**Product: 1U redundant server power supply**

**Who and why**
- For builders of small 1U servers that must not stop: clinics, shops, phone exchanges.
- Two plug-in mains units share one cage. Either can carry the server while the other is changed.

**Goals**
- The server runs on when one unit fails or loses its cord.
- A unit is changed with one hand and no tools. The other stays in and live.
- Thumb force to release: 15 N at most. Push or pull: 90 N at most.

**Electrical**
- 1,050 W in total, continuous: mostly 12 V, with up to 18 A each at 5 V and 3.3 V, and 0.25 A at -12 V
- 5 V standby, 2.5 A
- 110 to 240 V mains, one C13 cord per unit
- Rides through a 10 ms mains gap

**Room and mass**
- 1U: 44.45 mm high
- 135 mm wide and 480 mm long over everything except leads
- 3.6 kg with leads

**Environment**
- Intake air up to 40 °C, from inside the server. It leaves at the rear panel, at most 20 K warmer.
- IEC 62368-1

**Must mate with**
- Server floor: four M3 screws from below, in one line beside the supply, 31.5, 121, 230 and 322 mm from the panel
- Panel: two M3 screws above that line, 6 and 36 mm above the floor, with a 3 mm pin midway
- Plugs: one 24-pin ATX, two 8-pin EPS, four 6-pin PCIe, one 4-pin signal

**Business**
- 2,000 supplies a year
- Factory cost: USD 280 at most
- We are a sheet-metal and power-electronics shop. We don't weld, and there is money for one press tool.

# The design

**What one unit must carry**

Either module has to run the server alone, so each is sized for the whole load. I rate it at 1,200 W, 12 V at 100 A, a seventh above the 1,050 W asked. With an estimated efficiency of 90% on 110 V, it draws 1,200 / 0.9 / 110 = 12.1 A and gives off 133 W. The mechanical load is the swap: 90 N along the cage.

**Side by side under 1U**

Stacked modules would each get less than 22 mm, too little for capacitors 25 mm tall. End to end, the rear one couldn't come out. So they lie side by side.

A 40 mm fan is the tallest common size that fits, and it sets the module's height. The fan stands flush with the module's top and floor: 0.8 floor + 40 module + 0.4 play + 0.8 roof = 42 mm.

Across, the module is 50.5 mm wide. The fan sits 2.3 mm off centre. That leaves a 6.5 mm channel on one side for the leads, closed by a squeezed foam baffle so that air can't run back. On the other side 1.15 mm stays free for the latch leaf, which swings in about 1.0 mm there.

**Where the small voltages are made**

Each module could make 5 V and 3.3 V itself. That needs about six more contact positions, 15 mm, on a card edge whose contacts already take 41.9 of 43 mm. It also means buying two converters. The cost aim decides: modules deliver only 12 V and standby, and one converter board in the cage makes the rest. The price is that this board and the backplane are not redundant.

The converter hangs under the roof. A thermal pad carries its heat to a finned aluminium sink set flush in a roof window.

**Two power boards in a module**

The mains side and the 100 A side ask for different copper, so each has its own board. Inside the module, heavy copper is then bought only for the short output board. The mains side's controllers stand on a small upright card. The main transformer straddles both: its primary and secondary holes are more than 20 mm apart, which keeps mains well away from the output there. Flame-retardant polycarbonate film 0.4 mm thick lines the tray and the cover over the mains side.

Four 180 µF capacitors, rated 105 °C for the warm intake, hold 390 V. If the half bridge can hold 12 V until they fall to about 316 V, they give ½ × 720 µF × (390² - 316²) = 18.8 J, about 15 ms at 1,200 W after losses.

**Steering a live module home**

A full centre wall would be another part to fix without welding. Instead, flaps bent from the roof steer one module and flaps bent from the floor the other. With low collars on the outer walls they leave 0.25 mm a side. The tray's wall ends turn inward 2.3 mm, so they ride past flaps and collars.

The output board ends in a card edge, level with the backplane. Fourteen contacts carry the 12 V, 100 / 14 = 7.1 A each against a rating of 9 A. The socket's slot gives 0.3 mm a side, more than the bay's 0.25 mm, but the flaps end 97 mm short of the card's end. A module askew in its bay can stand 0.25 + 0.5 × 97 / 247 = 0.45 mm off there, and then the socket takes side load. To prevent that, the flaps must reach back past 321 mm; in the model they end at 255 mm. Upward the slot gives 0.2 mm and the bay 0.4 mm, so a module that is tipped by its handle can load the socket. The play under the roof must come below 0.2 mm at the rear before release. A tab bent up from the floor stops the tray.

An upside-down module would bring its card edge close to the converter board. A fin in each bay enters a slot in the tray; an inverted module meets the fin and stops 38 mm proud.

**One thumb, one finger**

A captive screw would need turning, perhaps with a tool. I use a leaf of 0.8 mm stainless spring steel, riveted to the tray, with a tooth that snaps into a window. The tooth engages 1.55 mm, or 1.3 to 1.8 mm with bay play. At full thumb travel it moves 31.5 × tan 3.8° = 2.1 mm, so it clears even then. A soft cap covers the strip's edge. Beside it stands a 5 mm steel rod handle with room for a finger.

**Air**

Air enters at the open rear, passes the backplane and the power sink, and leaves through 19 vents of 5 × 4.4 mm in the face. That is 418 mm², about a fifth of the face; inlet, handle and latch take much of the rest.

**Making it with one press tool**

- The nose carries the vents, the inlet opening and many bends, and 4,000 are needed a year. It gets the press tool.
- Shell, tray, rail and cover are turret-punched and bent; drawn collars lengthen the threads in shell, rail and cover. Base and ear have no drawn forms, so a laser cuts them.
- Steel parts of the case are DC01, nickel-plated, and joined by screws, rivets and clinched fasteners, since we don't weld.
- Cage sheet is 0.8 mm. At 1.5 mm, about 115,000 mm² of sheet would add 0.6 kg and break the mass limit.
- The cover is 5052 aluminium, and both sinks are sawn from extrusions. Films and pads come off steel-rule dies.

Bought parts include the C14 inlets, fans, transformers, chokes, capacitors, semiconductors, sockets, plugs and fasteners.

**Order of assembly**

1. Screw the semiconductors to their sink, and solder the module's boards.
2. Clinch the standoffs and earth stud into the tray, and rivet the latch.
3. Add the nose with handle and inlet, then cap, liner, fan, baffle and boards. Hook the cover under the tray's tab and screw it down.
4. Solder the harness to the backplane and converter board. Wires between the two loop out of the rear, long enough to fit the boards one by one.
5. Screw the converter to its sink and the sink into the shell. Fit the backplane on the base, set both into the shell, then add the backplane's film, side screws, rail and ear.
6. Push in the modules; test insulation, load sharing and hot swap.

**Check against the brief**

- **Power:** 1,200 W against 1,050 W, and 3 A standby against 2.5 A: met by rating; load tests to follow. The converter board is to give 20 A each at 5 V and 3.3 V, and 0.3 A at -12 V: to be tested.
- **Running on after a fault:** to be tested. It is meant to hold for a module or its cord, not for the converter board or backplane.
- **Mains:** met by rating, but not with every C13 cord. 12.1 A at 110 V is within the inlet's 15 A, but above the 10 A of an international cord. Buyers on 110 V need a 15 A cord set. Even 1,050 W draws 1,050 / 0.9 / 110 = 10.6 A, so holding the modules to 10 A is no way out: I pack two 15 A cord sets with every supply sold for 110 V, which adds to its cost. They aren't in the parts list yet.
- **Mains gap:** about 15 ms, or 12 ms with capacitors 20% low. To be tested.
- **Height:** met, 42 mm of 44.45 mm.
- **Width:** met, 118.7 mm from rail edge to the far screw heads, of 135 mm.
- **Length:** met, 425 mm with handles, or about 446 mm with the converter's wire loops, of 480 mm.
- **Mass:** estimated at 3.2 kg; to be weighed.
- **Swap:** no tools, and the neighbour stays in: met. Release is estimated at 5 to 7 N. One-handed use and the release, push and pull forces are to be tested.
- **Air:** missed for now: there is no reserve, and the flow is still to be tested. At 1,050 W on 110 V, 117 W into an estimated 5.1 l/s of air at 40 °C gives 20 K, right at the limit. At the full 1,200 W it gives 23 K, over the limit. On 230 V there is more room. To stay within 20 K at 1,200 W on 110 V, and so have a reserve at 1,050 W, a module must move 5.1 × 23 / 20 = 5.9 l/s, and more to carry off the added heat of a stronger fan. The face has no room for more vents, so a stronger fan of the same 40 × 48 mm must be found. To choose it, the pressure that the module needs at that flow has to be measured; the fan must then be tried in the module before the nose's press tool is ordered. It will cost noise and power. The model still has the weaker fan.
- **IEC 62368-1:** to be tested.
- **Server screws, pin and plugs:** met: rail threads at 31.5, 121, 230 and 322 mm, ear threads at 6 and 36 mm, a 3.2 mm slot midway for the 3 mm pin, and all eight plugs. The ear's M3 threads are only 1.2 mm long, 2.4 turns, so they must be tightened gently, to a torque still to be found by trial.
- **No welding, one press tool:** met. The cap's mould, the extrusion dies and the steel-rule dies come on top.
- **Cost:** not costed. All parts and work must be priced against the USD 280 before release. The single converter, the short heavy-copper boards and the general tooling serve it.

design.py (build123d, millimetres) builds the pieces and their assembly, and ends with product, the parts list, where each made piece names the folder of its shop programs. Its other words: bodies: what moves as one, the first standing still; joins: how the copies of a body hold; joints: a tree, each at 0 in the pose drawn; after: joints that move first; holds_by: the pair that keeps a setting, or hand, or load; stops: copies that meet at the end of a range; cables: drawn only; order: each copy with the way it comes from, and how far; show: about six seconds of the product at work; comes_out: pulls right out; part_of: the larger machine; in_place: wound, tied or threaded where it sits; limbs: a latch, tab or flap that bends as part of its piece; yearly: how many are made in a year; spec: the ratings, loads, sizes and flows of such a product; tools: tool points with their payload. Part 1 of 2:

FILE: design.py
"""1U 1+1 redundant server power supply, 1200 W: two hot-swap modules in a steel cage."""
import math
from build123d import *


# Cage: x runs from its mouth to its open rear, y from its middle
LENGTH, WIDTH, HEIGHT = 400, 106.5, 42  # fits 1U, 44.45
SHEET, RADIUS, RELIEF = 0.8, 0.6, 1  # case sheet, its inside bend radius, the slit beside a flange
SIDE, WALL_COLLAR = WIDTH / 2, 0.5  # low collars inside the walls take the screws and guide the modules
GUIDE_X, GUIDE_L, GUIDE_W, GUIDE_DEPTH = (8, 153), 103, 11.3, 11.5
SEAT_X, SEAT_Z, SEAT_RIM = (11.8, 19), (34.3, 37.3), 1.6  # window that takes a latch tooth
WINDOW_X, WINDOW_W = (354, 387.5), 79
TOP_SCREWS = [(x, y) for x in (360, 382) for y in (-45, 45)]
VENT_X, VENT_Z, VENT_PITCH, VENT_L, VENT_SHORT, VENT_W = 366, 36.5, (16, 5), 14, 9, 3
VENTS = ("LLL", "LLL", "SLL", "SLL", "S-S", "L-S")  # long and short slots, top row first
STOP_X, STOP_Z, STOP_L = 354.5, (17.5, 25), 6
FLOOR_STOP_W, FLOOR_STOP_H = 30, 4.2
KEY_X, KEY_Y, KEY_H, KEY_SLOT = (304, 312), 4.4, 3.6, 3  # a fin in each bay enters the tray's slot, and stops a module that is upside down
TAB_X, TAB_Y, TAB_W, TAB_L, CLINCH_HOLE = 380, 48, 9, 9.2, 4.2
SPARE_HOLE = (360, 5)
LIP_W, LIP_DEPTH = 95, 3.5
BASE_L = 373
POSTS = [(367, -46), (367, 46)]
RAIL_X, RAIL_H, RAIL_W, RAIL_T = (14.5, 341), 10, 8.8, 1
RAIL_SCREW_X, RAIL_SCREW_Z = (24, 132, 224, 316, 331), 6.3
RAIL_COLLAR_X, RAIL_COLLAR_Y = (31.5, 121, 230, 322), 5.4
EAR_L, EAR_W, EAR_H, EAR_T, EAR_HOLE_Y = 12.5, 9.5, 40, 1.2, 6.3
EAR_SCREWS = [(7.5, HEIGHT / 2 + z) for z in (-13, 13)]
EAR_SPARES = [(8.3, HEIGHT / 2 + z) for z in (-5, 5)]
EAR_TAPS = [HEIGHT / 2 + z for z in (-15, 15)]
TIE_BASES = {13: (188, 21), 19: (342.5, 23)}  # size: x, z

# Module: x runs from its face, y from its middle, z from its underside
MODULE_W, MODULE_H, PLAY = 50.5, 40, 0.25
MODULE_L = 342
LEAD_IN_L, LEAD_IN, REAR_W = 8, 2.3, 43  # the walls' ends turn inward, and ride past collars and flaps
TAPER_X = MODULE_L - LEAD_IN_L
HALF = MODULE_W / 2
BAY_Y, BAY_Z = SIDE - SHEET - WALL_COLLAR - PLAY - HALF, SHEET
TRAY, NOSE_T, NOSE_L, NOSE_RADIUS, NOSE_SKIRT = 1, 1, 28.3, 0.5, 4
INNER = HALF - TRAY
FAN, FAN_L, FAN_HOLES, FAN_Y = 40, 48, 32, 2.3  # 40 mm fan, holes 32 apart
FAN_SCREWS = [(FAN_Y + y, MODULE_H / 2 + FAN_HOLES / 2) for y in (-FAN_HOLES / 2, FAN_HOLES / 2)]
FAN_EDGE, FAN_SCREW_L = FAN_Y - FAN / 2 - 0.2, FAN_L + 4  # the screws stand three threads past their lock nuts
HOOK_X, FINGER_X, COVER_X = (29.5, 48.5), 51.5, 77.5
COVER_FLANGES = {-1: [(65, 158), (184, TAPER_X - 6)], 1: [(85, 105), (302, TAPER_X - 6)]}
FLANGE_DEPTH, SIDE_SCREW_Z = 9.5, 34.3
COVER_SCREWS = [(88, -1), (321, -1), (95, 1), (321, 1)]
NOSE_SCREW_X, FOOT_SCREWS = 18, [(7, -13), (7, 14)]
GRILLE, GRILLE_PITCH, GRILLE_Z = 5, 6, 12
INLET_Y, INLET_CUT = -11.3, (20, 27.5)  # IEC 60320 C14, snap-in
HANDLE_Y, HANDLE_D, HANDLE_SPAN, HANDLE_OUT, HANDLE_BEND, HANDLE_TAP = 3.4, 5, 28, 25, 7, 7
HANDLE_Z = [MODULE_H / 2 + z for z in (-HANDLE_SPAN / 2, HANDLE_SPAN / 2)]
FACE_VENT, FACE_WEB, FACE_CORNER = (5, 4.4), 1, (3.5, 5.8)
LED_AT = (8.7, HANDLE_Z[1])
THUMB_Y, THUMB_Z, THUMB_TIP = (14.3, 22.3), 35, -10
TOOTH_X, TOOTH_OUT, BARB_X, BARB = (12.5, 17.5), 1.8, (-9, -6), 0.35
LEAF_X, LEAF_Z, LEAF_RADIUS = (19, 23.5, 77), (15, 31), 4 * SHEET
LEAF_ROOT, LATCH_ANGLE, LEAF_SET = 44, 3.8, 3  # the leaf is set outward before riveting
RIVETS, RIVET_HEAD = [(x, sum(LEAF_Z) / 2) for x in (64, 73)], (3.3, 2.1)
CAP_X, CAP_W, CAP_H = (-14.5, -2.5), 10, 3.6
EARTH_STUD, EARTH_D, EARTH_TAG = (48, 11), 4, 0.8
BAFFLE_X, BAFFLE_W, BAFFLE_T = 72, 9, 4  # squeezed to 6.5 beside the fan, it shuts the air's way back

# Boards
PCB, BOARD_W, BOARD_Z, FILM = 1.6, 46, 5, 0.4
BOARD_TOP = BOARD_Z + PCB
INPUT_X, OUTPUT_X, TONGUE_END = (80, 270), (272, TAPER_X), MODULE_L + 10
INPUT_HOLES, OUTPUT_HOLES = [(85, 18), (207, -18.5), (254, 18.5), (264.5, -18.5)], [(280, -18.5), (328, -18.5), (328, 18.5)]
LINER_H, ROOF_X, ROOF_W = 30, (INPUT_X[0], 298), 45
POWER_FINGERS, SIGNAL_FINGERS, FINGER_PITCH = 14, 5, 2.54
PITCHES = [FINGER_PITCH] * POWER_FINGERS + [FINGER_PITCH / 2] * SIGNAL_FINGERS
FINGERS = [(sum(PITCHES[:k]) + (pitch - sum(PITCHES)) / 2, round(0.68 * pitch, 2)) for k, pitch in enumerate(PITCHES)]  # y, width
SINK_X, SINK_Y, SINK_H, SPINE, SINK_FINS, SINK_FIN, FIN_TIPS = (113, 248), 13, 30, 4, 12, 0.9, (2, 23.3)
FOOT_Y, FOOT_H, FOOT_STEP = (14.4, 19.4), 8, 3  # the foot stands back from the lands of the leads
SINK_HOLES, SINK_TAP = [(x, sum(FOOT_Y) / 2) for x in (130, 218.5)], 6.5
PAD, PAD_X, PAD_Z, DEVICE_T = 0.3, (120, 241), (1, 26), 5
LEAD_Y = SINK_Y - PAD - DEVICE_T / 2
BRIDGE_X, DIODE_X, MOSFET_X = 137.5, 184, (161, 207, 230)
GBJ, TO_247, SHOULDER = (30, 20, 11), (16, 21, 14.8), 4.7  # width, height and hole of each body; it stands on the shoulders of its leads
BRIDGE_LEADS, DIODE_LEADS, MOSFET_LEADS = (-12.5, -2.5, 5, 12.5), (-5.45, 5.45), (-5.45, 0, 5.45)  # from pin 1: + ~ ~ -; cathode, anode; gate, drain, source
DEVICE_HOLES = [(BRIDGE_X, SHOULDER + GBJ[2])] + [(x, SHOULDER + TO_247[2]) for x in (DIODE_X, *MOSFET_X)]
LINE_CHOKE, LINE_CHOKE_LEADS = (111.5, -7), [(x, y) for y in (5, -5) for x in (-5, 5)]
BOOST_CHOKE, BOOST_CHOKE_LEADS = (126.5, -9), [(0, 5), (0, -5)]
BULK_CAPS, BULK_LEADS, BULK_D, BULK_H = [(148 + 23.5 * k, -6) for k in range(4)], [(5, 0), (-5, 0)], 22, 25  # the devices' screws lie between the cans
FLYBACK, FLYBACK_SIZE = (240, -13), (16, 19, 17)
FLYBACK_LEADS = [(-6, y) for y in (7.5, 2.5, -2.5, -7.5)] + [(6, -3.5), (6, -7.5)]  # primary, bias, secondary
TRANSFORMER_X, TRANSFORMER_Y, TRANSFORMER_W, TRANSFORMER_H = (259, 295), 4.5, 36, 28  # beside it lie a screw of each board and the wires
PRIMARY_PINS = [(264, 13.5), (264, 3.5)]
SECONDARY_PINS = [(x, TRANSFORMER_Y + 4.3 * k) for x, k in [(286.5, -3), *[(290.5, k - 3.5) for k in range(8)], (286.5, 3)]]
CARD_X, CARD_H, CARD_Y, HEADER_Y, HEADER_Z = (140, 203), 24, -21.4, -18.9, 4
HEADER_X = [152 + 2.54 * k for k in (*range(10), 12, 13)]  # two pins left out before the high side
HEADER_NETS = "BO RTN G1 NEG HOT VS G3 TS BYPASS VCC G2 HB"
MAINS_PADS = [(84, -11), (84, -19)]  # live, neutral
STANDBY_PADS = [(252, -20.7), (256.5, -20.7)]
OPTO_PADS = [(201, 8.5 + 3.5 * k) for k in range(4)]
SERVICE_PADS = [(286.5 + 2.9 * k, y) for y in (-20.7, -16.7) for k in range(6)]  # standby x 2, optocouplers x 4, fan x 4, lamp x 2

# Distribution, behind the bays
PLANE_X, PLANE_W, PLANE_Z = (355, 398), 103, BAY_Z + BOARD_Z
PLANE_SCREWS = [(TAB_X, -TAB_Y), (TAB_X, TAB_Y)]
TAPE, TAPE_T, TAPES = 10, 1.5, [(389, -25), (389, 25)]
SOCKET_X, SOCKET_W, SOCKET_H, SOCKET_TAIL = (343.5, 357), 47, 9, 361.5
WIRE_HOLE = 1.4  # the wires' places on both boards
YELLOW_PADS = [(x, 6.8 * k - 37.4) for k in range(12) for x in (367.5, 371)]
BLACK_PADS = [(x, 6.8 * k - 37.4) for k in range(11) for x in (375.5, 379, 382.5)]
SIGNAL_PADS = [(395, 3.4 * k - 15.4) for k in range(7)]  # 5 V sense, standby, power on, power good, clock, data, 3.3 V sense
COOLER_W, COOLER_Z, COOLER_BASE, COOLER_FINS, COOLER_PITCH, COOLER_FIN = 97, 37.2, 2.5, 31, 2.5, 1
COOLER_X, FIN_X = (342.5, 392), (WINDOW_X[0] + 0.5, WINDOW_X[1] - 0.5)  # the base runs on under the roof
COOLER_SPOT = 6
GAP, GAP_PAD, GAP_PAD_X, GAP_PAD_W = 1, 1.2, (353, 390), 64  # the pad is squeezed into the gap
CONVERTER_X, CONVERTER_W, CONVERTER_Z = (353, 397), 80, COOLER_Z - GAP
CONVERTER_SCREWS = [(x, y) for x in (358.5, 389) for y in (-35.5, 35.5)]
CONVERTER_WIRES, LOOP_X = "rrrrrRYYKKKOoooob", 420  # capitals go to the backplane, in a loop that lets the boards go in one by one
CONVERTER_PADS = [(394.5, 3.7 * (k - 8)) for k in range(len(CONVERTER_WIRES))]

# Harness: ATX, EPS and PCIe plugs at 4.2 pitch; the letters are wire colours, lower row first
PLUG_PITCH, PLUG_H, PLUG_BODY, PLUG_NOSE, WIRE_D = 4.2, 9.6, 10, 9.6, 2.1
ATX, EPS, PCIE, SIGNAL = ("ookrkrkepyyo", "obkgkkk-rrrk"), ("kkkk", "yyyy"), ("yyy", "kkk"), ("vwk-",)
HARNESS = [  # pins, where the plug lies and its heading, the way of its bundle
    (PCIE, (182, -154, -30), [(412, -24, 13), (436, -42, 8), (420, -70, 19), (368, -118, 18), (300, -132, 6), (222, -146, 5), (190, -130, 5), (168, -136, 5)]),
    (PCIE, (308, -113, -35), [(414, -17, 14), (446, -36, 8), (438, -78, 6), (400, -124, 6), (352, -112, 6), (312, -94, 6), (292, -98, 5)]),
    (PCIE, (262, -151, 212), [(416, -10, 13), (454, -30, 8), (452, -84, 6), (408, -136, 6), (340, -142, 6), (290, -134, 6)]),
    (EPS, (128, -224, 205), [(418, -3, 13), (462, -22, 8), (460, -80, 14), (402, -128, 16), (338, -110, 16), (300, -97, 16), (252, -114, 14), (228, -148, 14), (200, -186, 6)]),
    (EPS, (250, -228, 215), [(420, 6, 12), (472, -12, 7), (478, -84, 6), (420, -152, 6), (330, -178, 6)]),
    (PCIE, (560, -60, -60), [(416, 16, 12), (462, 22, 6), (520, -6, 5)]),
    (ATX, (388, -86, 214), [(420, 4, 27), (448, -4, 27), (464, -30, 24), (452, -52, 20), (424, -61, 9)]),
    (SIGNAL, (284, -92, 200), [(412, -14, 20), (432, -44, 15), (404, -62, 3), (345, -74, 3)]),
]
ATX_BUNDLE_D = 13.5
SLEEVES, SLEEVE_D, SLEEVE_L = [(3, 2), (4, 2)], 8.6, 30  # heat-shrink over the splices: bundle, point on its way
COLOURS = dict(k="black", y="#d9c514", r="#c0181e", o="#ee5a34", b="#2f62c8", g="#22a050", p="#5a3a7a", v="#5a3a7a", e="grey", w="white", n="#6b4226")

CUT, ALL, FLIP = Mode.SUBTRACT, (-500, 500), Rot(180, 0, 0)
UP = (Align.CENTER, Align.CENTER, Align.MIN)
DOWN = (Align.CENTER, Align.CENTER, Align.MAX)
THREADS = {2.5: (0.45, 2.9, 0.9), 3: (0.5, 3.4, 1)}  # pitch, clearance hole, collar height
FLAT_HEADS = {2.5: (4.2, 3), 3: (5.4, 4.3)}  # countersink and its hole


def about(middle, size):
    return middle - size / 2, middle + size / 2


def block(x, y, z, mode=Mode.ADD):
    """A box between two values on each axis."""
    with Locations((sum(x) / 2, sum(y) / 2, sum(z) / 2)):
        Box(*(abs(b - a) for a, b in (x, y, z)), mode=mode)


def bent(plane, span, line, t=SHEET, r=RADIUS):
    """Sheet along a middle line drawn on a plane, between two values on the third axis."""
    with BuildSketch(plane.offset(min(span) if plane != Plane.XZ else -max(span))) as section:
        with BuildLine():
            Polyline(line)
        trace(line_width=t)
        for before, corner, after in zip(line, line[1:], line[2:]):
            fillet(section.vertices().sort_by_distance(corner)[:2].sort_by_distance((Vector(before) + Vector(after)) / 2)[1], r + t)
            fillet(section.vertices().sort_by_distance(corner)[0], r)
    extrude(section.sketch, abs(span[1] - span[0]), dir=plane.z_dir)


def facing(at, way):
    return Location(Plane(at, z_dir=way))


def holes(places, d, depth=3):
    with Locations(*places):
        Cylinder(d / 2, 2 * depth, mode=CUT)


def collars(places, d, t=SHEET, h=None):
    """Tapped collars drawn out of the sheet."""
    with Locations(*places):
        Cylinder((d + t) / 2, h or THREADS[d][2], align=UP)
    holes(places, d, 1.5)


def countersinks(places, head, hole):
    with Locations(*places):
        CounterSinkHole(hole / 2, head / 2, 1.5, 90)


def board_blank(x, width):
    with BuildSketch() as outline:
        with Locations((sum(x) / 2, 0)):
            RectangleRounded(x[1] - x[0], width, 1)
    extrude(outline.sketch, PCB)


def side_places(points, y):
    return [facing((x, y, z), (0, math.copysign(1, y), 0)) for x, z in points]


BASE_SCREWS = [(x, RAIL_SCREW_Z) for x in RAIL_SCREW_X]
WALL_COLLARS = [p * FLIP for p in side_places(BASE_SCREWS + EAR_SCREWS, SHEET - SIDE) + side_places(BASE_SCREWS, SIDE - SHEET)]
TOP_SINKS = [Pos(x, y, HEIGHT) for x, y in TOP_SCREWS]
SEAT = side_places([(sum(SEAT_X) / 2, sum(SEAT_Z) / 2)], SIDE)[0] * FLIP
SEAT_TOP = [round(b - a + 2 * SEAT_RIM, 1) for a, b in (SEAT_X, SEAT_Z)]
TAB_Z = PLANE_Z + PCB + SHEET / 2
TAB_LANCES = [Location(Plane((TAB_X, s * SIDE, TAB_Z + TAB_L / 2), (s, 0, 0), (0, -s, 0))) for s in (-1, 1)]
RAIL_COLLARS = [Pos(x, -RAIL_COLLAR_Y, RAIL_T) for x in RAIL_COLLAR_X]
EAR_THREADS = [facing((0, -EAR_HOLE_Y, z), (1, 0, 0)) for z in EAR_TAPS]
CASE_SCREWS = [facing((x, s * HALF, SIDE_SCREW_Z), (0, s, 0)) for x, s in COVER_SCREWS + [(NOSE_SCREW_X, -1)]] + [facing((x, y, 0), (0, 0, -1)) for x, y in FOOT_SCREWS]
COVER_COLLARS = [facing((x, s * (INNER - SHEET), SIDE_SCREW_Z), (0, -s, 0)) for x, s in COVER_SCREWS]
NOSE_COLLARS = [facing((NOSE_SCREW_X, NOSE_T - INNER, SIDE_SCREW_Z), (0, 1, 0))] + [Pos(x, y, TRAY + NOSE_T) for x, y in FOOT_SCREWS]
FAN_NUTS = [facing((NOSE_L - NOSE_T, y, z), (-1, 0, 0)) for y, z in FAN_SCREWS]
RIVET_PLACES = side_places(RIVETS, HALF)


def make_shell():
    wall, roof, zone = SIDE - SHEET / 2, HEIGHT - SHEET / 2, SHEET + RADIUS
    top, flap = (HEIGHT - SHEET, HEIGHT), -BAY_Y + HALF + PLAY + SHEET / 2
    root = flap + SHEET / 2 - zone
    with BuildPart() as shell:
        bent(Plane.YZ, (0, LENGTH), [(-wall, 0), (-wall, roof), (wall, roof), (wall, 0)])
        block((RAIL_X[0] - 0.5, RAIL_X[1] + 0.5), ALL, (0, zone), CUT)  # the base passes under the walls
        for x in GUIDE_X:  # flaps that divide the bays
            block((x, x + GUIDE_L), (root - 0.5, GUIDE_W), top, CUT)
            bent(Plane.YZ, (x + RELIEF, x + GUIDE_L - RELIEF), [(root - 1, roof), (flap, roof), (flap, HEIGHT - GUIDE_DEPTH)])
        for y, mode in ((SIDE - SHEET, Mode.ADD), (SIDE, CUT)):  # an emboss brings the far wall up to the latch
            with BuildSketch(Plane.XZ.offset(WALL_COLLAR - y) * Pos(SEAT.position.X, SEAT.position.Z)):
                RectangleRounded(*SEAT_TOP, 1)
            extrude(amount=-WALL_COLLAR, taper=-45, mode=mode)
        block(SEAT_X, (-2, SIDE), SEAT_Z, CUT)
        block(WINDOW_X, about(0, WINDOW_W), top, CUT)
        block((LENGTH - zone - 0.5, LENGTH), about(0, LIP_W + 2 * RELIEF), top, CUT)
        bent(Plane.XZ, about(0, LIP_W), [(LENGTH - 3, roof), (LENGTH - SHEET / 2, roof), (LENGTH - SHEET / 2, HEIGHT - LIP_DEPTH)])
        with BuildSketch(Plane.XZ):
            for row, slots in enumerate(VENTS):
                for column, length in enumerate({"L": VENT_L, "S": VENT_SHORT}.get(kind) for kind in slots):
                    if length:
                        with Locations((VENT_X + column * VENT_PITCH[0] - length / 2, VENT_Z - row * VENT_PITCH[1])):
                            SlotOverall(length, VENT_W)
            with Locations(SPARE_HOLE):
                Circle(1.75)
        extrude(amount=SIDE, both=True, mode=CUT)
        stop = MODULE_L + 0.4 + SHEET / 2
        block((stop - zone, STOP_X), ALL, STOP_Z, CUT)
        block(about(TAB_X, TAB_W), ALL, (TAB_Z, TAB_Z + TAB_L), CUT)
        for s in (-1, 1):  # back-up stops for the modules, and the tabs that carry the backplane
            bent(Plane.XY, (STOP_Z[0] + RELIEF, STOP_Z[1] - RELIEF), [(stop - 2, s * wall), (stop, s * wall), (stop, s * (SIDE - STOP_L))])
            block(about(TAB_X, TAB_W), (s * wall, s * (wall - TAB_L)), about(TAB_Z, SHEET))
        holes([(x, y, TAB_Z) for x, y in PLANE_SCREWS], CLINCH_HOLE, 1)
        collars(WALL_COLLARS, 2.5, h=WALL_COLLAR)
        countersinks(TOP_SINKS, *FLAT_HEADS[3])
    return shell.part


def make_base():
    skirt, floor, flap = SIDE + SHEET / 2, SHEET / 2, BAY_Y - HALF - PLAY - SHEET / 2
    root = flap + SHEET / 2 + RADIUS
    with BuildPart() as base:
        block((0, BASE_L), about(0, WIDTH - 2 * SHEET - 0.4), (0, SHEET))
        block((RAIL_X[0] - RELIEF, RAIL_X[1] + RELIEF), (SIDE - 1.5, SIDE), (0, SHEET), CUT)
        block((RAIL_X[0] - RELIEF, RAIL_X[1] + RELIEF), (1.5 - SIDE, -SIDE), (0, SHEET), CUT)
        bent(Plane.YZ, RAIL_X, [(-skirt, RAIL_H), (-skirt, floor), (skirt, floor), (skirt, RAIL_H)])
        for x in GUIDE_X:
            block((x, x + GUIDE_L), (-GUIDE_W, root + 0.5), (0, SHEET), CUT)
            bent(Plane.YZ, (x + RELIEF, x + GUIDE_L - RELIEF), [(root + 1, floor), (flap, floor), (flap, GUIDE_DEPTH)])
        stop = MODULE_L + 0.1 + SHEET / 2
        for y in (-BAY_Y, BAY_Y):  # a stop and a key for each module
            block((stop - 12, stop + 1.5), about(y, FLOOR_STOP_W + 2 * RELIEF), (0, SHEET), CUT)
            bent(Plane.XZ, about(y, FLOOR_STOP_W), [(stop + 2, floor), (stop, floor), (stop, FLOOR_STOP_H)])
            key = y + KEY_Y
            block((KEY_X[0] - RELIEF, KEY_X[1] + RELIEF), (key - 12, key + 1.5), (0, SHEET), CUT)
            bent(Plane.YZ, KEY_X, [(key + 2, floor), (key, floor), (key, KEY_H)])
        holes(side_places(BASE_SCREWS, -SIDE) + side_places(BASE_SCREWS, SIDE), THREADS[2.5][1])
        holes(POSTS, CLINCH_HOLE)
    return base.part


def make_rail():
    with BuildPart() as rail:
        bent(Plane.YZ, RAIL_X, [(-RAIL_T / 2, RAIL_H), (-RAIL_T / 2, RAIL_T / 2), (-RAIL_W, RAIL_T / 2)], RAIL_T, 0.8)
        fillet(rail.edges().filter_by(Axis.Z).group_by(Axis.Y)[0], 2)
        fillet(rail.edges().filter_by(Axis.Y).group_by(Axis.Z)[-1], 2)
        for x in RAIL_COLLAR_X:  # reliefs keep the collars round in bending
            block(about(x, 6), (-2, 0), (0, 2), CUT)
        holes(side_places(BASE_SCREWS, -RAIL_T), THREADS[2.5][1])
        collars(RAIL_COLLARS, 3, RAIL_T)
    return rail.part

def make_ear():
    with BuildPart() as ear:
        bent(Plane.XY, about(HEIGHT / 2, EAR_H), [(EAR_L, -EAR_T / 2), (EAR_T / 2, -EAR_T / 2), (EAR_T / 2, -EAR_W)], EAR_T, 0.8)
        fillet(ear.edges().filter_by(Axis.X).group_by(Axis.Y)[0], 2)
        holes(side_places(EAR_SCREWS + EAR_SPARES, -EAR_T), THREADS[2.5][1])
        holes(EAR_THREADS, 3, 1.5)
        with BuildSketch(Plane.YZ):
            with Locations((0.3 - EAR_HOLE_Y, HEIGHT / 2)):
                SlotOverall(4.5, 3.2)
        extrude(amount=EAR_T, mode=CUT)
    return ear.part

def make_tray():
    wall, rim = HALF - TRAY / 2, MODULE_H - SHEET
    with BuildPart() as tray:
        bent(Plane.YZ, (NOSE_T, MODULE_L), [(-wall, rim), (-wall, TRAY / 2), (wall, TRAY / 2), (wall, rim)], TRAY, 0.8)
        for s in (-1, 1):
            block((TAPER_X - 3, MODULE_L), (s * REAR_W / 2, s * HALF), (0, 2.8), CUT)
            block((TAPER_X - 1, MODULE_L), (s * REAR_W / 2, s * HALF), (0, rim), CUT)
            bent(Plane.XY, (2.8, rim), [(TAPER_X - 2, s * wall), (TAPER_X, s * wall), (MODULE_L - 0.2, s * (wall - LEAD_IN))], TRAY, 0.8)
        block((KEY_X[0] - 1, MODULE_L), about(KEY_Y, KEY_SLOT), (0, TRAY), CUT)
        block((0, NOSE_L), (0, HALF), (MODULE_H - NOSE_SKIRT - 0.1, rim), CUT)  # the nose's skirts stand flush with the walls
        block((0, 10), (-HALF, 0), (MODULE_H - NOSE_SKIRT - 0.1, rim), CUT)
        block((TOOTH_X[0] - 1, TOOTH_X[1] + 1), (0, HALF), (THUMB_Z - 0.9, rim), CUT)
        block((NOSE_L - 0.2, NOSE_L + FAN_L + 0.2), (FAN_EDGE, HALF), (0, 2.5), CUT)  # the fan stands flush with the floor
        block((HOOK_X[0] - RELIEF, HOOK_X[1] + RELIEF), (-HALF, 0), (MODULE_H - 2.5, rim), CUT)
        bent(Plane.YZ, HOOK_X, [(-wall, MODULE_H - 3), (-wall, MODULE_H - TRAY / 2), (FAN_EDGE, MODULE_H - TRAY / 2)], TRAY, 0.8)
        fillet(tray.edges(Select.LAST).filter_by(Axis.Z).group_by(Axis.Y)[-1].sort_by(Axis.X)[0], 2)
        countersinks(CASE_SCREWS, *FLAT_HEADS[2.5])
        countersinks(RIVET_PLACES, *RIVET_HEAD)
        holes(side_places([EARTH_STUD], -HALF), EARTH_D)
        holes(INPUT_HOLES + OUTPUT_HOLES, CLINCH_HOLE)
    return tray.part


def make_nose():
    roof, face, zone, top = MODULE_H - NOSE_T / 2, NOSE_T / 2, NOSE_T + NOSE_RADIUS, (MODULE_H - NOSE_T, MODULE_H)
    foot, fan_tabs = TRAY + NOSE_T / 2, [(-21.5, FAN_SCREWS[0][0] + 3.8), about(FAN_SCREWS[1][0], 7.6)]
    skirts = [(HALF, (3, NOSE_L - 2), NOSE_SKIRT), (-HALF, (3, 9.5), NOSE_SKIRT), (-INNER, (10.5, NOSE_L - 2), FLANGE_DEPTH)]
    with BuildPart() as nose:
        bent(Plane.XZ, about(0, MODULE_W), [(2, roof), (face, roof), (face, TRAY + zone + 0.5)], NOSE_T, NOSE_RADIUS)
        block((2, NOSE_L - zone - 0.7), about(0, 2 * (INNER - zone - 0.5)), top)
        block((NOSE_L - 3, NOSE_L), (fan_tabs[0][1] + RELIEF, fan_tabs[1][0] - RELIEF), top)
        bent(Plane.XZ, about(0, 2 * INNER - 3), [(face, 4), (face, foot), (11, foot)], NOSE_T, NOSE_RADIUS)
        for y, span, depth in skirts:
            middle = y - math.copysign(NOSE_T / 2, y)
            bent(Plane.YZ, span, [(y * 0.8, roof), (middle, roof), (middle, MODULE_H - depth)], NOSE_T, NOSE_RADIUS)
        for span in fan_tabs:
            bent(Plane.XZ, span, [(NOSE_L - 3, roof), (NOSE_L - face, roof), (NOSE_L - face, MODULE_H - 8)], NOSE_T, NOSE_RADIUS)
        block((0, 2.5), about(INLET_Y, 9), (MODULE_H - 2, MODULE_H), CUT)  # a blade reaches the inlet's catch here
        with BuildSketch(Plane.YZ):
            with Locations((INLET_Y, MODULE_H / 2)):
                RectangleRounded(*INLET_CUT, 2)
            vents = [(FACE_CORNER[0] + i * (FACE_VENT[0] + FACE_WEB), FACE_CORNER[1] + k * (FACE_VENT[1] + FACE_WEB)) for i in range(4) for k in range(5) if i or k]
            with Locations(*vents):
                Rectangle(*FACE_VENT)
            with Locations(*[(HANDLE_Y, z) for z in HANDLE_Z]):
                Circle(THREADS[3][1] / 2)
            with Locations(LED_AT):
                Circle(1.55)
        extrude(amount=NOSE_T, mode=CUT)
        travel = LEAF_ROOT * math.tan(math.radians(LATCH_ANGLE))  # the slot's end stops the latch
        block((0, NOSE_T), (THUMB_Y[0] - travel, THUMB_Y[1] + 0.5), (THUMB_Z - 4.3, THUMB_Z + 0.7), CUT)
        collars(NOSE_COLLARS, 2.5, NOSE_T)
        holes(FAN_NUTS, CLINCH_HOLE, 1.5)  # for the fan's lock nuts
    return nose.part


def make_cover():
    roof, zone, top = MODULE_H - SHEET / 2, 2 * SHEET, (MODULE_H - SHEET, MODULE_H)
    tongue, slope = FAN_EDGE - 3.5, math.radians(30)
    with BuildPart() as cover:
        block((COVER_X, TAPER_X), about(0, MODULE_W), top)
        block((FINGER_X, COVER_X), (-HALF, FAN_EDGE), top)
        fillet(cover.edges().filter_by(Axis.Z).group_by(Axis.X)[0], 1.5)
        bent(Plane.XZ, about(tongue, 3.5), [(FINGER_X + 1, roof), (FINGER_X - 1, roof), (FINGER_X - 1 - 5 * math.cos(slope), roof - 5 * math.sin(slope))], r=SHEET)
        for s, spans in COVER_FLANGES.items():
            for span in spans:
                wall = s * (INNER - SHEET / 2)
                block((span[0] - RELIEF, span[1] + RELIEF), (s * (INNER - zone - 0.5), s * HALF), top, CUT)
                bent(Plane.YZ, span, [(s * (INNER - 3), roof), (wall, roof), (wall, MODULE_H - FLANGE_DEPTH)], r=SHEET)
        bent(Plane.XZ, about(0, REAR_W), [(TAPER_X - 1, roof), (MODULE_L - SHEET / 2, roof), (MODULE_L - SHEET / 2, GRILLE_Z - 0.5)], r=SHEET)
        with Locations(Plane.YZ.offset(MODULE_L) * Pos(0, GRILLE_Z + 2 * GRILLE_PITCH + 0.3)):
            with GridLocations(GRILLE_PITCH, GRILLE_PITCH, 7, 4):
                Box(GRILLE, GRILLE, 3, mode=CUT)
        collars(COVER_COLLARS, 2.5)
    return cover.part


def make_latch():
    """As riveted: the wall holds the leaf's set flat, which preloads the tooth."""
    leaf, edge = INNER - SHEET / 2, INNER - SHEET - LEAF_RADIUS - 0.5
    barb = [(THUMB_TIP, 0), (BARB_X[0], 0), (BARB_X[1], BARB), (BARB_X[1], 0)]  # holds the cap
    with BuildPart() as latch:
        with BuildSketch(Plane.XY.offset(THUMB_Z - SHEET / 2)):  # thumb strip and tooth: square in front, ramped behind
            Polygon(*[(x, THUMB_Y[0] - d) for x, d in barb], (LEAF_X[1], THUMB_Y[0]), (LEAF_X[1], edge), (TOOTH_X[1], edge), (TOOTH_X[1], HALF - 0.3),
                    (TOOTH_X[0] + 0.6, HALF + TOOTH_OUT), (TOOTH_X[0], HALF + TOOTH_OUT), (TOOTH_X[0], THUMB_Y[1]), *[(x, THUMB_Y[1] + d) for x, d in barb[::-1]], align=None)
        extrude(amount=SHEET)
        bent(Plane.YZ, LEAF_X[:2], [(edge - 1, THUMB_Z), (leaf, THUMB_Z), (leaf, LEAF_Z[0])], r=LEAF_RADIUS)
        block(LEAF_X[1:], about(leaf, SHEET), LEAF_Z)
        holes(RIVET_PLACES, RIVET_HEAD[1])
    return latch.part


def make_thumb_cap():
    """Its mouth lies on z = 0, and it closes toward +z."""
    length, strip = CAP_X[1] - CAP_X[0], THUMB_Y[1] - THUMB_Y[0]
    with BuildPart() as cap:
        with BuildSketch():
            RectangleRounded(CAP_H, CAP_W, 0.9)
        extrude(amount=length, taper=1)
        with BuildSketch(Plane.YZ) as plan:
            Rectangle(CAP_W, length, align=(Align.CENTER, Align.MIN))
            fillet(plan.vertices().group_by(Axis.Y)[-1].sort_by(Axis.X)[0], 4)
            fillet(plan.vertices().group_by(Axis.Y)[-1].sort_by(Axis.X)[-1], 1.5)
        extrude(amount=CAP_H, both=True, mode=Mode.INTERSECT)
        with BuildSketch():  # the slot narrows and grips the latch
            Rectangle(SHEET + 0.06, strip + 0.06)
        extrude(amount=CAP_X[1] - THUMB_TIP, taper=0.5, mode=CUT)
        with BuildSketch(Plane.YZ):  # the barbs snap into this pocket
            pocket = [(strip / 2 + BARB, CAP_X[1] - BARB_X[1] - 0.1), (strip / 2 - 0.1, CAP_X[1] - BARB_X[0] + 1)]
            Polygon(*pocket, *[(-y, z) for y, z in pocket[::-1]], align=None)
        extrude(amount=SHEET / 2, both=True, mode=CUT)
    return cap.part


def make_handle():
    reach = HANDLE_D / 2 - HANDLE_OUT
    with BuildPart() as handle:
        with BuildLine(Plane.XZ):
            FilletPolyline((0, HANDLE_Z[0]), (reach, HANDLE_Z[0]), (reach, HANDLE_Z[1]), (0, HANDLE_Z[1]), radius=HANDLE_BEND)
        with BuildSketch(Plane.YZ):
            with Locations((0, HANDLE_Z[0])):
                Circle(HANDLE_D / 2)
        sweep()
        holes([facing((0, 0, z), (1, 0, 0)) for z in HANDLE_Z], 3, HANDLE_TAP)
    return handle.part


def make_baffle():
    with BuildPart() as baffle:
        block((TRAY, MODULE_H - SHEET), (0, BAFFLE_W), (0, BAFFLE_T))
    return baffle.part


def make_liner():
    wall, floor = INNER - FILM / 2, TRAY + FILM / 2
    with BuildPart() as liner:
        bent(Plane.YZ, (INPUT_X[0] - 1, TAPER_X - 1), [(-wall, LINER_H), (-wall, floor), (wall, floor), (wall, LINER_H)], FILM, 0.6)
        block((SINK_X[0] - 2.5, ROOF_X[1]), about(wall, FILM), (LINER_H, MODULE_H - SHEET - 0.2))  # behind the sink it reaches the cover
        block((KEY_X[0] - 1, MODULE_L), about(KEY_Y, KEY_SLOT + 1), (0, TRAY + FILM), CUT)
        holes(INPUT_HOLES + OUTPUT_HOLES, 4.6)
    return liner.part


def make_cover_liner():
    with BuildPart() as liner:
        block(ROOF_X, about(0, ROOF_W), (0, FILM))
    return liner.part


def make_input_board():
    leads = [(x + d, LEAD_Y) for xs, pins in (([BRIDGE_X], BRIDGE_LEADS), ([DIODE_X], DIODE_LEADS), (MOSFET_X, MOSFET_LEADS)) for x in xs for d in pins]
    with BuildPart() as board:
        board_blank(INPUT_X, BOARD_W)
        holes(INPUT_HOLES + SINK_HOLES, 3.2)
        holes(leads + PRIMARY_PINS, 1.5)
        holes(MAINS_PADS, 1.8)
        holes([(x, HEADER_Y) for x in HEADER_X], 1)
        for places, pins in (([LINE_CHOKE], LINE_CHOKE_LEADS), ([BOOST_CHOKE], BOOST_CHOKE_LEADS), (BULK_CAPS, BULK_LEADS), ([FLYBACK], FLYBACK_LEADS)):
            with Locations(*places):
                holes(pins, 1.5)
    return board.part


def make_output_board():
    with BuildPart() as board:
        board_blank(OUTPUT_X, BOARD_W)
        block((OUTPUT_X[1], TONGUE_END), about(0, REAR_W), (0, PCB))
        fillet(board.edges().filter_by(Axis.Z).group_by(Axis.X)[-1], 1)
        holes(OUTPUT_HOLES, 3.2)
        holes(SECONDARY_PINS, 2.7)
    return board.part


def make_control_card():
    with BuildPart() as card:
        board_blank(CARD_X, CARD_H)
        holes([(x, CARD_H / 2 - HEADER_Z) for x in HEADER_X], 1)
    return card.part


def make_power_sink():
    pitch = (SINK_H - SINK_FIN) / (SINK_FINS - 1)
    with BuildPart() as sink:
        block(SINK_X, (SINK_Y, SINK_Y + SPINE), (FOOT_STEP, SINK_H))
        block(SINK_X, FOOT_Y, (0, FOOT_H))
        for k in range(SINK_FINS):  # the upper two reach over the transistors
            block(SINK_X, (FIN_TIPS[0] if k >= SINK_FINS - 2 else FOOT_Y[0], FIN_TIPS[1]), (k * pitch, k * pitch + SINK_FIN))
        holes([facing((x, SINK_Y, z), (0, 1, 0)) for x, z in DEVICE_HOLES], 3, SPINE + 2)
        holes(SINK_HOLES, 3, SINK_TAP)
    return sink.part


def make_sink_pad():
    with BuildPart() as pad:
        block(PAD_X, PAD_Z, (0, PAD))
        holes(DEVICE_HOLES, 3.2)
    return pad.part


def make_backplane():
    with BuildPart() as board:
        board_blank(PLANE_X, PLANE_W)
        holes(POSTS + PLANE_SCREWS, 3.2)
        holes(YELLOW_PADS + BLACK_PADS + SIGNAL_PADS, WIRE_HOLE)
    return board.part


def make_plane_film():
    with BuildPart() as film:
        block((BASE_L + 0.5, PLANE_X[1] + 0.5), about(0, PLANE_W), (0, FILM))
        with BuildSketch():  # open slots clear the screws' heads
            with Locations(*[(x, y + math.copysign(3, y)) for x, y in PLANE_SCREWS]):
                SlotCenterToCenter(6, 6.4, 90)
        extrude(amount=FILM, mode=CUT)
    return film.part


def make_converter_board():
    with BuildPart() as board:
        board_blank(CONVERTER_X, CONVERTER_W)
        holes(CONVERTER_SCREWS, 3.2)
        holes([(x, -y) for x, y in CONVERTER_PADS], WIRE_HOLE)
    return board.part


def make_cooler_profile():
    root = COOLER_Z + COOLER_BASE
    with BuildPart() as profile:
        block(COOLER_X, about(0, COOLER_W), (COOLER_Z, root))
        for k in range(COOLER_FINS):
            block(COOLER_X, about((k - COOLER_FINS // 2) * COOLER_PITCH, COOLER_FIN), (root, HEIGHT))
        for s in (-1, 1):  # ears that bear on the shell, lands that bear on the board
            block(COOLER_X, (s * (WINDOW_W / 2 + 1), s * COOLER_W / 2), (root, HEIGHT - SHEET))
            block(COOLER_X, (s * (GAP_PAD_W / 2 + 0.5), s * CONVERTER_W / 2), (CONVERTER_Z, COOLER_Z))
    return profile.part


def make_cooler():
    root = COOLER_Z + COOLER_BASE
    with BuildPart() as cooler:
        add(make_cooler_profile())
        for span in zip(COOLER_X, FIN_X):
            block(span, ALL, (root, HEIGHT), CUT)
        holes([(x, y, root) for x, y in TOP_SCREWS + CONVERTER_SCREWS], 3, 4)
        with Locations(*[(x, y, root) for x, y in CONVERTER_SCREWS[:2]]):
            Cylinder(COOLER_SPOT / 2, 3, align=UP, mode=CUT)
    return cooler.part


def make_gap_pad():
    with BuildPart() as pad:
        block(GAP_PAD_X, about(0, GAP_PAD_W), (0, GAP_PAD))
    return pad.part


# Bought parts: their outsides only, without contacts, windings or washer teeth
def make_screw(d, length, head, height):
    with BuildPart() as screw:
        Cylinder(head / 2, height, align=UP)
        fillet(screw.edges().sort_by(Axis.Z)[-1], 0.55 * height)
        Cylinder(d / 2, length, align=DOWN)
        with Locations((0, 0, height)):
            Box(d, d / 4, 1.2 * height, mode=CUT)
            Box(d / 4, d, 1.2 * height, mode=CUT)
    return screw.part


def make_flat_screw(d, length):
    with BuildPart() as screw:
        head = FLAT_HEADS[d][0] / 2
        Cone(head - 0.7, head, 0.7, align=DOWN)
        Cylinder(d / 2, length, align=DOWN)
        Box(d, d / 4, 1.2, mode=CUT)
        Box(d / 4, d, 1.2, mode=CUT)
    return screw.part


def make_sleeve(outer, bore, length):
    with BuildPart() as sleeve:
        Cylinder(outer / 2, length, align=UP)
        if bore:
            Hole(bore / 2)
    return sleeve.part


def make_clinch_nut(body):
    with BuildPart() as nut:
        Cylinder(body / 2, 1.5, align=UP)
        Cylinder(CLINCH_HOLE / 2 + 0.04, 0.75, align=DOWN)
        Hole(1.5)
    return nut.part


def make_nut():
    with BuildPart() as nut:
        with BuildSketch():
            RegularPolygon(3.5, 6, major_radius=False)
            Circle(EARTH_D / 2, mode=CUT)
        extrude(amount=3.2)
    return nut.part


def make_rivet():
    with BuildPart() as rivet:
        Cone(1, 1.65, 0.65, align=DOWN)
        Cylinder(1, TRAY + SHEET, align=DOWN)
        with Locations((0, 0, -TRAY - SHEET)):
            Cylinder(1.6, 0.8, align=DOWN)
    return rivet.part


def make_earth_tag():
    with BuildPart() as tag:
        Cylinder(4, EARTH_TAG, align=UP)
        block((-8, 0), about(0, 3), (0, EARTH_TAG))
        with Locations(facing((-7, 0, 1.8), (-1, 0, 0))):
            Cylinder(1.8, 5, align=UP)
        holes([(0, 0)], 4.3)
    return tag.part


def make_tape():
    with BuildPart() as tape:
        Box(TAPE, TAPE, TAPE_T, align=DOWN)
    return tape.part


def make_led():
    with BuildPart() as led:
        Cylinder(1.5, 2.8, align=UP)
        fillet(led.edges().sort_by(Axis.Z)[-1], 0.9)
        Cylinder(1.9, 1, align=UP)
        with Locations((-1.25, 0), (1.25, 0)):
            Box(0.5, 0.5, 4, align=DOWN)
    return led.part


def make_inlet():
    """IEC 60320 C14: recess 24.25 x 16.3, pins 2 x 4, 14 apart; the earth pin stands 4 off and 3 longer."""
    with BuildPart() as inlet:
        with BuildSketch():
            RectangleRounded(31, 24, 2)
        extrude(amount=3)
        with BuildSketch():
            RectangleRounded(INLET_CUT[1] - 0.2, INLET_CUT[0] - 0.2, 2)
        extrude(amount=-16)
        with BuildSketch(Plane.XY.offset(3)):
            Polygon((-12.125, -8.15), (12.125, -8.15), (12.125, 3.3), (7.3, 8.15), (-7.3, 8.15), (-12.125, 3.3), align=None)
        extrude(amount=-17, mode=CUT)
        for x, y, length in ((-7, -2, 12), (7, -2, 12), (0, 2, 15)):
            block(about(x, 2), about(y, 4), (-14, length - 14))
            block(about(x, 0.8), about(y, 6.3), (-24, -16))
        for s in (-1, 1):  # catches behind the panel
            with BuildSketch(Plane.XZ):
                Polygon((s * 13.2, -NOSE_T - 0.1), (s * 14.5, -NOSE_T - 0.1), (s * 13.2, -7), align=None)
            extrude(amount=4, both=True)
    return inlet.part

def make_fan_frame():
    with BuildPart() as frame:
        with BuildSketch(Plane.XY, Plane.XY.offset(FAN_L - 4.5)):
            RectangleRounded(FAN, FAN, 3)
        extrude(amount=4.5)
        Cylinder(FAN / 2 - 0.3, FAN_L, align=UP)
        Box(FAN, 19, FAN_L, align=UP)
        with GridLocations(FAN_HOLES, FAN_HOLES, 2, 2):
            Cylinder(3, FAN_L, align=UP)
            Cylinder(1.75, FAN_L, align=UP, mode=CUT)
        Cylinder(18.7, FAN_L, align=UP, mode=CUT)
        Cylinder(10, FAN_L / 2, align=UP)  # motor, on its stator vanes
        with PolarLocations(14.2, 5):
            Box(9.6, 0.8, FAN_L / 2, align=UP)
    return frame.part


def make_fan_rotor():
    with BuildPart() as rotor:
        with Locations((0, 0, FAN_L * 0.75)):
            Cylinder(10, FAN_L / 2 - 0.6)
            with PolarLocations(12.6, 5):
                Box(9, 0.8, 18, rotation=(35, 0, 0))
        Cylinder(18.2, FAN_L, align=UP, mode=Mode.INTERSECT)
    return rotor.part

def wire_leads(places, d=1.4):
    with Locations(*places):
        Cylinder(d / 2, PCB + 1, align=DOWN)


def make_choke(d, width, way, leads):
    """A wound ring, standing on its base."""
    with BuildPart() as choke:
        Box(width, width, 2, align=UP)
        with Locations(facing((0, 0, d / 2 + 1), way)):
            Cylinder(d / 2, width - 1)
            Cylinder(d / 5, width, mode=CUT)
        fillet(choke.edges().filter_by(GeomType.CIRCLE).filter_by(lambda e: e.radius < d / 4), 2)
        wire_leads(leads)
    return choke.part


def make_bulk_capacitor():
    with BuildPart() as can:
        Cylinder(BULK_D / 2, BULK_H, align=UP)
        fillet(can.edges(), 1)
        wire_leads(BULK_LEADS)
    return can.part


def make_device(body, leads):
    """A power semiconductor, standing on its leads with its back toward +y."""
    width, height, hole = body
    with BuildPart() as device:
        block(about(0, width), about(0, DEVICE_T), (SHOULDER, SHOULDER + height))
        with Locations(*[(x, 0, 0.3) for x in leads]):
            Box(2.2, 0.7, SHOULDER, align=UP)
            Cylinder(0.7, PCB + 1.3, align=DOWN)
        holes([facing((0, 0, SHOULDER + hole), (0, 1, 0))], 3.6)
    return device.part


def make_transformer():
    middle, across = sum(TRANSFORMER_X) / 2, about(TRANSFORMER_Y, TRANSFORMER_W)
    with BuildPart() as transformer:
        block(TRANSFORMER_X, across, (0, 2))
        block(about(middle, 22), across, (2, TRANSFORMER_H))
        with Locations((middle, TRANSFORMER_Y, 6)):
            Cylinder(16, TRANSFORMER_H - 10, align=UP)
        wire_leads(PRIMARY_PINS)
        wire_leads(SECONDARY_PINS, 2.6)
    return transformer.part


def make_flyback():
    length, width, height = FLYBACK_SIZE
    with BuildPart() as flyback:
        Box(length, width, 2, align=UP)
        Box(5, width, height, align=UP)  # core
        with Locations((0, 0, height / 2 + 1)):
            Box(length - 3, width - 5, height - 7)  # windings
        wire_leads(FLYBACK_LEADS)
    return flyback.part


def make_header():
    with BuildPart() as header:
        block((HEADER_X[0] - 1.27, HEADER_X[-1] + 1.27), about(HEADER_Y, 2.5), (0, 2.5))
        for x in HEADER_X:
            block(about(x, 0.64), about(HEADER_Y, 0.64), (-PCB - 1, HEADER_Z))
            block(about(x, 0.64), (CARD_Y - PCB - 0.5, HEADER_Y + 0.32), about(HEADER_Z, 0.64))
    return header.part


def make_socket():
    """Card-edge socket, astride the backplane's edge; z = 0 is the middle of both boards. Its slot takes up the bay's play."""
    with BuildPart() as socket:
        block(SOCKET_X, about(0, SOCKET_W), about(0, SOCKET_H))
        block((SOCKET_X[0], TONGUE_END + 1.2), about(0, REAR_W + 0.6), about(0, PCB + 0.4), CUT)
        chamfer(socket.faces().sort_by(Axis.X)[0].inner_wires()[0].edges(), 1.3)
        for y, width in FINGERS:
            block((SOCKET_X[1], SOCKET_TAIL), about(y, width - 0.2), about(0, PCB + 0.8))
        for s in (-1, 1):  # cheeks grip the board and relieve the solder
            block((SOCKET_X[1], SOCKET_TAIL), (s * REAR_W / 2, s * SOCKET_W / 2), about(0, SOCKET_H))
        block((PLANE_X[0], SOCKET_TAIL), ALL, about(0, PCB), CUT)
    return socket.part


def make_tie_base(size):
    with BuildPart() as base:
        with BuildSketch():
            RectangleRounded(size, size, 1.2)
        extrude(amount=1.8)
        with BuildSketch(Plane.XY.offset(1.8)):
            Rectangle(size - 2.5, size - 2.5)
        extrude(amount=size / 7, taper=55)
        block(ALL, about(0, size / 4), (1.8, 1.8 + size / 14), CUT)
        block(about(0, size / 4), ALL, (1.8, 1.8 + size / 14), CUT)
        block(about(0, size / 4), about(0, size / 4), (1.8, size), CUT)
        holes([(0, 0)], size / 6)
    return base.part


def cavities(pins):
    """Where a plug's wires enter it: y, z and the colour."""
    pitch, height = (PLUG_PITCH, PLUG_H) if len(pins) == 2 else (2.54, 3)
    return [((k - (len(row) - 1) / 2) * pitch, height / 2 + (i - (len(pins) - 1) / 2) * pitch, colour) for i, row in enumerate(pins) for k, colour in enumerate(row)]


def make_plug(pins):
    with BuildPart() as plug:
        block((0, PLUG_BODY), about(0, len(pins[0]) * PLUG_PITCH + 1.2), (0, PLUG_H))
        with BuildSketch(Plane.YZ.offset(PLUG_BODY)):
            for k, (y, z, _) in enumerate(cavities(pins)):
                row, column = divmod(k, len(pins[0]))
                with Locations((y, z)):
                    RectangleRounded(3.6, 3.6, 1 if (column % 4 in (1, 2)) != row else 0.2)  # keyed silos, the rows opposite
                    Rectangle(2, 2, mode=CUT)
        extrude(amount=PLUG_NOSE)
        with BuildSketch(Plane.XZ * Pos(0, PLUG_H)):  # latch
            Polygon((7, 0), (9, 0), (9, 2), (15, 2), (15, 0.8), (17.5, 3.2), (1, 3.2), (1, 2), (7, 2), align=None)
        extrude(amount=2, both=True)
    return plug.part


def make_signal_plug():
    with BuildPart() as plug:
        block((0, 14), about(0, 4 * 2.54 + 0.6), (0, 3))
        block((3, 11), about(0, 4), (3, 5))
        with Locations(*[(14, y, z) for y, z, _ in cavities(SIGNAL)]):
            Box(8, 1.2, 1.2, mode=CUT)
    return plug.part


def make_cable_tie():
    with BuildPart() as tie:
        Cylinder(ATX_BUNDLE_D / 2 + 1, 2.5)
        with Locations((ATX_BUNDLE_D / 2 + 1.8, 0)):
            Box(3.6, 5, 4.7)
        Hole(ATX_BUNDLE_D / 2)
    return tie.part


# Wiring
def wire(body, colour, d, points, start=None, end=None):
    points = [Vector(p) for p in points]
    ways = [b - a for a, b in zip(points[:1] + points, points[1:] + points[-1:])]
    ways[0], ways[-1] = Vector(start or ways[0]), Vector(end or ways[-1])
    return {"d": d, "finish": f"{COLOURS.get(colour, colour)} plastic", "through": [[body, p, w.normalized()] for p, w in zip(points, ways)]}


def heading(way, k):
    return (Vector(way[min(k + 1, len(way) - 1)]) - Vector(way[max(k - 1, 0)])).normalized()


def harness_wires():
    top, under = PLANE_Z + PCB, CONVERTER_Z - PCB
    plane = {"y": YELLOW_PADS, "k": BLACK_PADS, **{c: [p] for c, p in zip("rpgevwo", SIGNAL_PADS)}}
    pads = {c: [(x, y, top) for x, y in points] for c, points in plane.items()}
    wires, outputs = [], {}
    for letter, (x, y) in zip(CONVERTER_WIRES, CONVERTER_PADS):
        colour = letter.lower()
        if letter.isupper():  # the converter's feed, and the sense wires of its outputs
            start = pads[colour].pop(min(range(len(pads[colour])), key=lambda k: abs(pads[colour][k][1] - y)))
            wires.append(wire("cage", colour, WIRE_D, [start, (LENGTH, start[1], 17), (LOOP_X, y, 21), (LENGTH + 4, y, 27), (x, y, under)], (0, 0, 1), (0, 0, 1)))
        else:
            outputs.setdefault(colour, []).append((x, y, under))
    pads |= outputs
    for pins, (px, py, angle), way in HARNESS:
        plug, used = Pos(px, py) * Rot(0, 0, angle), [c for c in cavities(pins) if c[2] != "-"]
        for n, (y, z, colour) in enumerate(used):
            start = pads[colour].pop(0)
            rise = 1 if start[2] == top else -1
            r, turn = 0.56 * WIRE_D * math.sqrt(n + 0.5), 2.4 * n  # its place in the round bundle
            bundle = [(Location(Plane(p, z_dir=heading(way, k), x_dir=heading(way, k).cross(Vector(0, 0, 1)))) * Pos(r * math.cos(turn), r * math.sin(turn))).position for k, p in enumerate(way)]
            mouth = (LENGTH, (start[1] + bundle[0].Y) / 2, 19 + (379 - start[0]) / 3 if rise > 0 and start[0] < 390 else start[2] + 7 * rise)
            wires.append(wire("cage", colour, WIRE_D if len(pins) == 2 else 1.3, [start, mouth, *bundle, (plug * Pos(0, y, z)).position], (0, 0, rise), (Rot(0, 0, angle) * Pos(1, 0)).position))
    return wires


def module_wires(body, bay):
    """Mains and earth, then the low-voltage leads, which are double-insulated. At the baffle they lie pressed into the foam."""
    service = [(x, y, BOARD_TOP) for x, y in SERVICE_PADS]
    down, back, channel, lane_x = (0, 0, -1), (1, 0, 0), -21, (100, 110, 265, 275)
    # IEC 60320: seen from outside with the earth pin up, live is the left pin; here it is the lower one
    runs = [("n", 2.4, [(24, INLET_Y - 2, 13), (29, channel, 19), (72, channel, 18), (*MAINS_PADS[0], BOARD_TOP)], back, down),
            ("b", 2.4, [(24, INLET_Y - 2, 27), (29, channel, 26), (72, channel, 24), (*MAINS_PADS[1], BOARD_TOP)], back, down),
            ("g", 2.4, [(24, INLET_Y + 2, 20), (26, -15, 17), (29, channel, 14), (EARTH_STUD[0] - 12, 1.8 - INNER, EARTH_STUD[1])], back, back)]
    lane = [(k % 4 * 1.3 - 21, 37.2 - k // 4 * 1.3) for k in range(len(service))][::-1]  # along the wall, away from the sink and the cans' vents
    starts = [[(x, y, BOARD_TOP), (x + 3, y, 18), (275, y, 20 + k * 1.3)] for k, (x, y) in enumerate(STANDBY_PADS)]
    starts += [[(x, CARD_Y, BOARD_TOP + z), (x + 3, -19.5, BOARD_TOP + z + 1), (x + 14, -20.5, 25 + k * 1.3), (275, -20.5, 25 + k * 1.3)] for k, (x, z) in enumerate(OPTO_PADS)]
    starts += [[(NOSE_L + FAN_L, k * 1.3 - 9, 38), *[(x, *lane[6 + k]) for x in lane_x]] for k in range(4)]
    starts += [[(NOSE_T + 5, LED_AT[0] + d, LED_AT[1]), (12, 7 + d, 27), (21, 6 + d, 7), (25, -8, 5), (31, channel, 5.5 + d / 2), (68, channel, 5.5 + d / 2), (75, channel, 11 + d), (80, -16, 30),
                *[(x, *lane[10 + k]) for x in lane_x]] for k, d in enumerate((-1.25, 1.25))]
    runs += [(c, 1.1, [*start, (pad[0], pad[1], 16), pad], None, down) for c, start, pad in zip("krwrgerkywkr", starts, service)]
    return [wire(body, c, d, [(bay * Pos(*p)).position for p in points], start, end) for c, d, points, start, end in runs]


BAYS = [Pos(0, y, BAY_Z) for y in (-BAY_Y, BAY_Y)]
FAN_AT = Pos(NOSE_L, FAN_Y, MODULE_H / 2) * Rot(0, 90, 0)
ON_BOARD = Pos(0, 0, BOARD_TOP)
STUD_AT = Pos(EARTH_STUD[0], -HALF, EARTH_STUD[1]) * Rot(-90, 0, 0)
ATX_WAY = HARNESS[6][2]


def in_bays(part, *places):
    return [bay * place * part for bay in BAYS for place in places or [Pos()]]


def plugs(pins, part):
    return [Pos(x, y) * Rot(0, 0, angle) * part for kind, (x, y, angle), _ in HARNESS if kind == pins]


if __name__ == "__main__":
    short_screw, rail_screw = make_screw(2.5, 2.5, 4.5, 1.4), make_screw(2.5, 3, 4.5, 1.4)
    screw, long_screw = make_screw(3, 6, 5.6, 2.4), make_screw(3, 10, 5.6, 2.4)
    board_screw, washer, tie = make_screw(3, 5, 5.6, 2.4), make_sleeve(5.5, 2.7, 0.4), make_cable_tie()
    top_screw, post, socket = make_flat_screw(3, 5), make_sleeve(CLINCH_HOLE + 0.08, 3, PLANE_Z), make_socket()
    assembly = Compound(children=[
        make_shell(),  # Shell-1
        make_base(),  # Base-1
        Pos(0, -SIDE - SHEET) * make_rail(),  # Rail-1
        Pos(0, -SIDE) * make_ear(),  # Ear-1
        *[p * rail_screw for p in side_places(BASE_SCREWS, -SIDE - SHEET - RAIL_T)],  # Rail screw
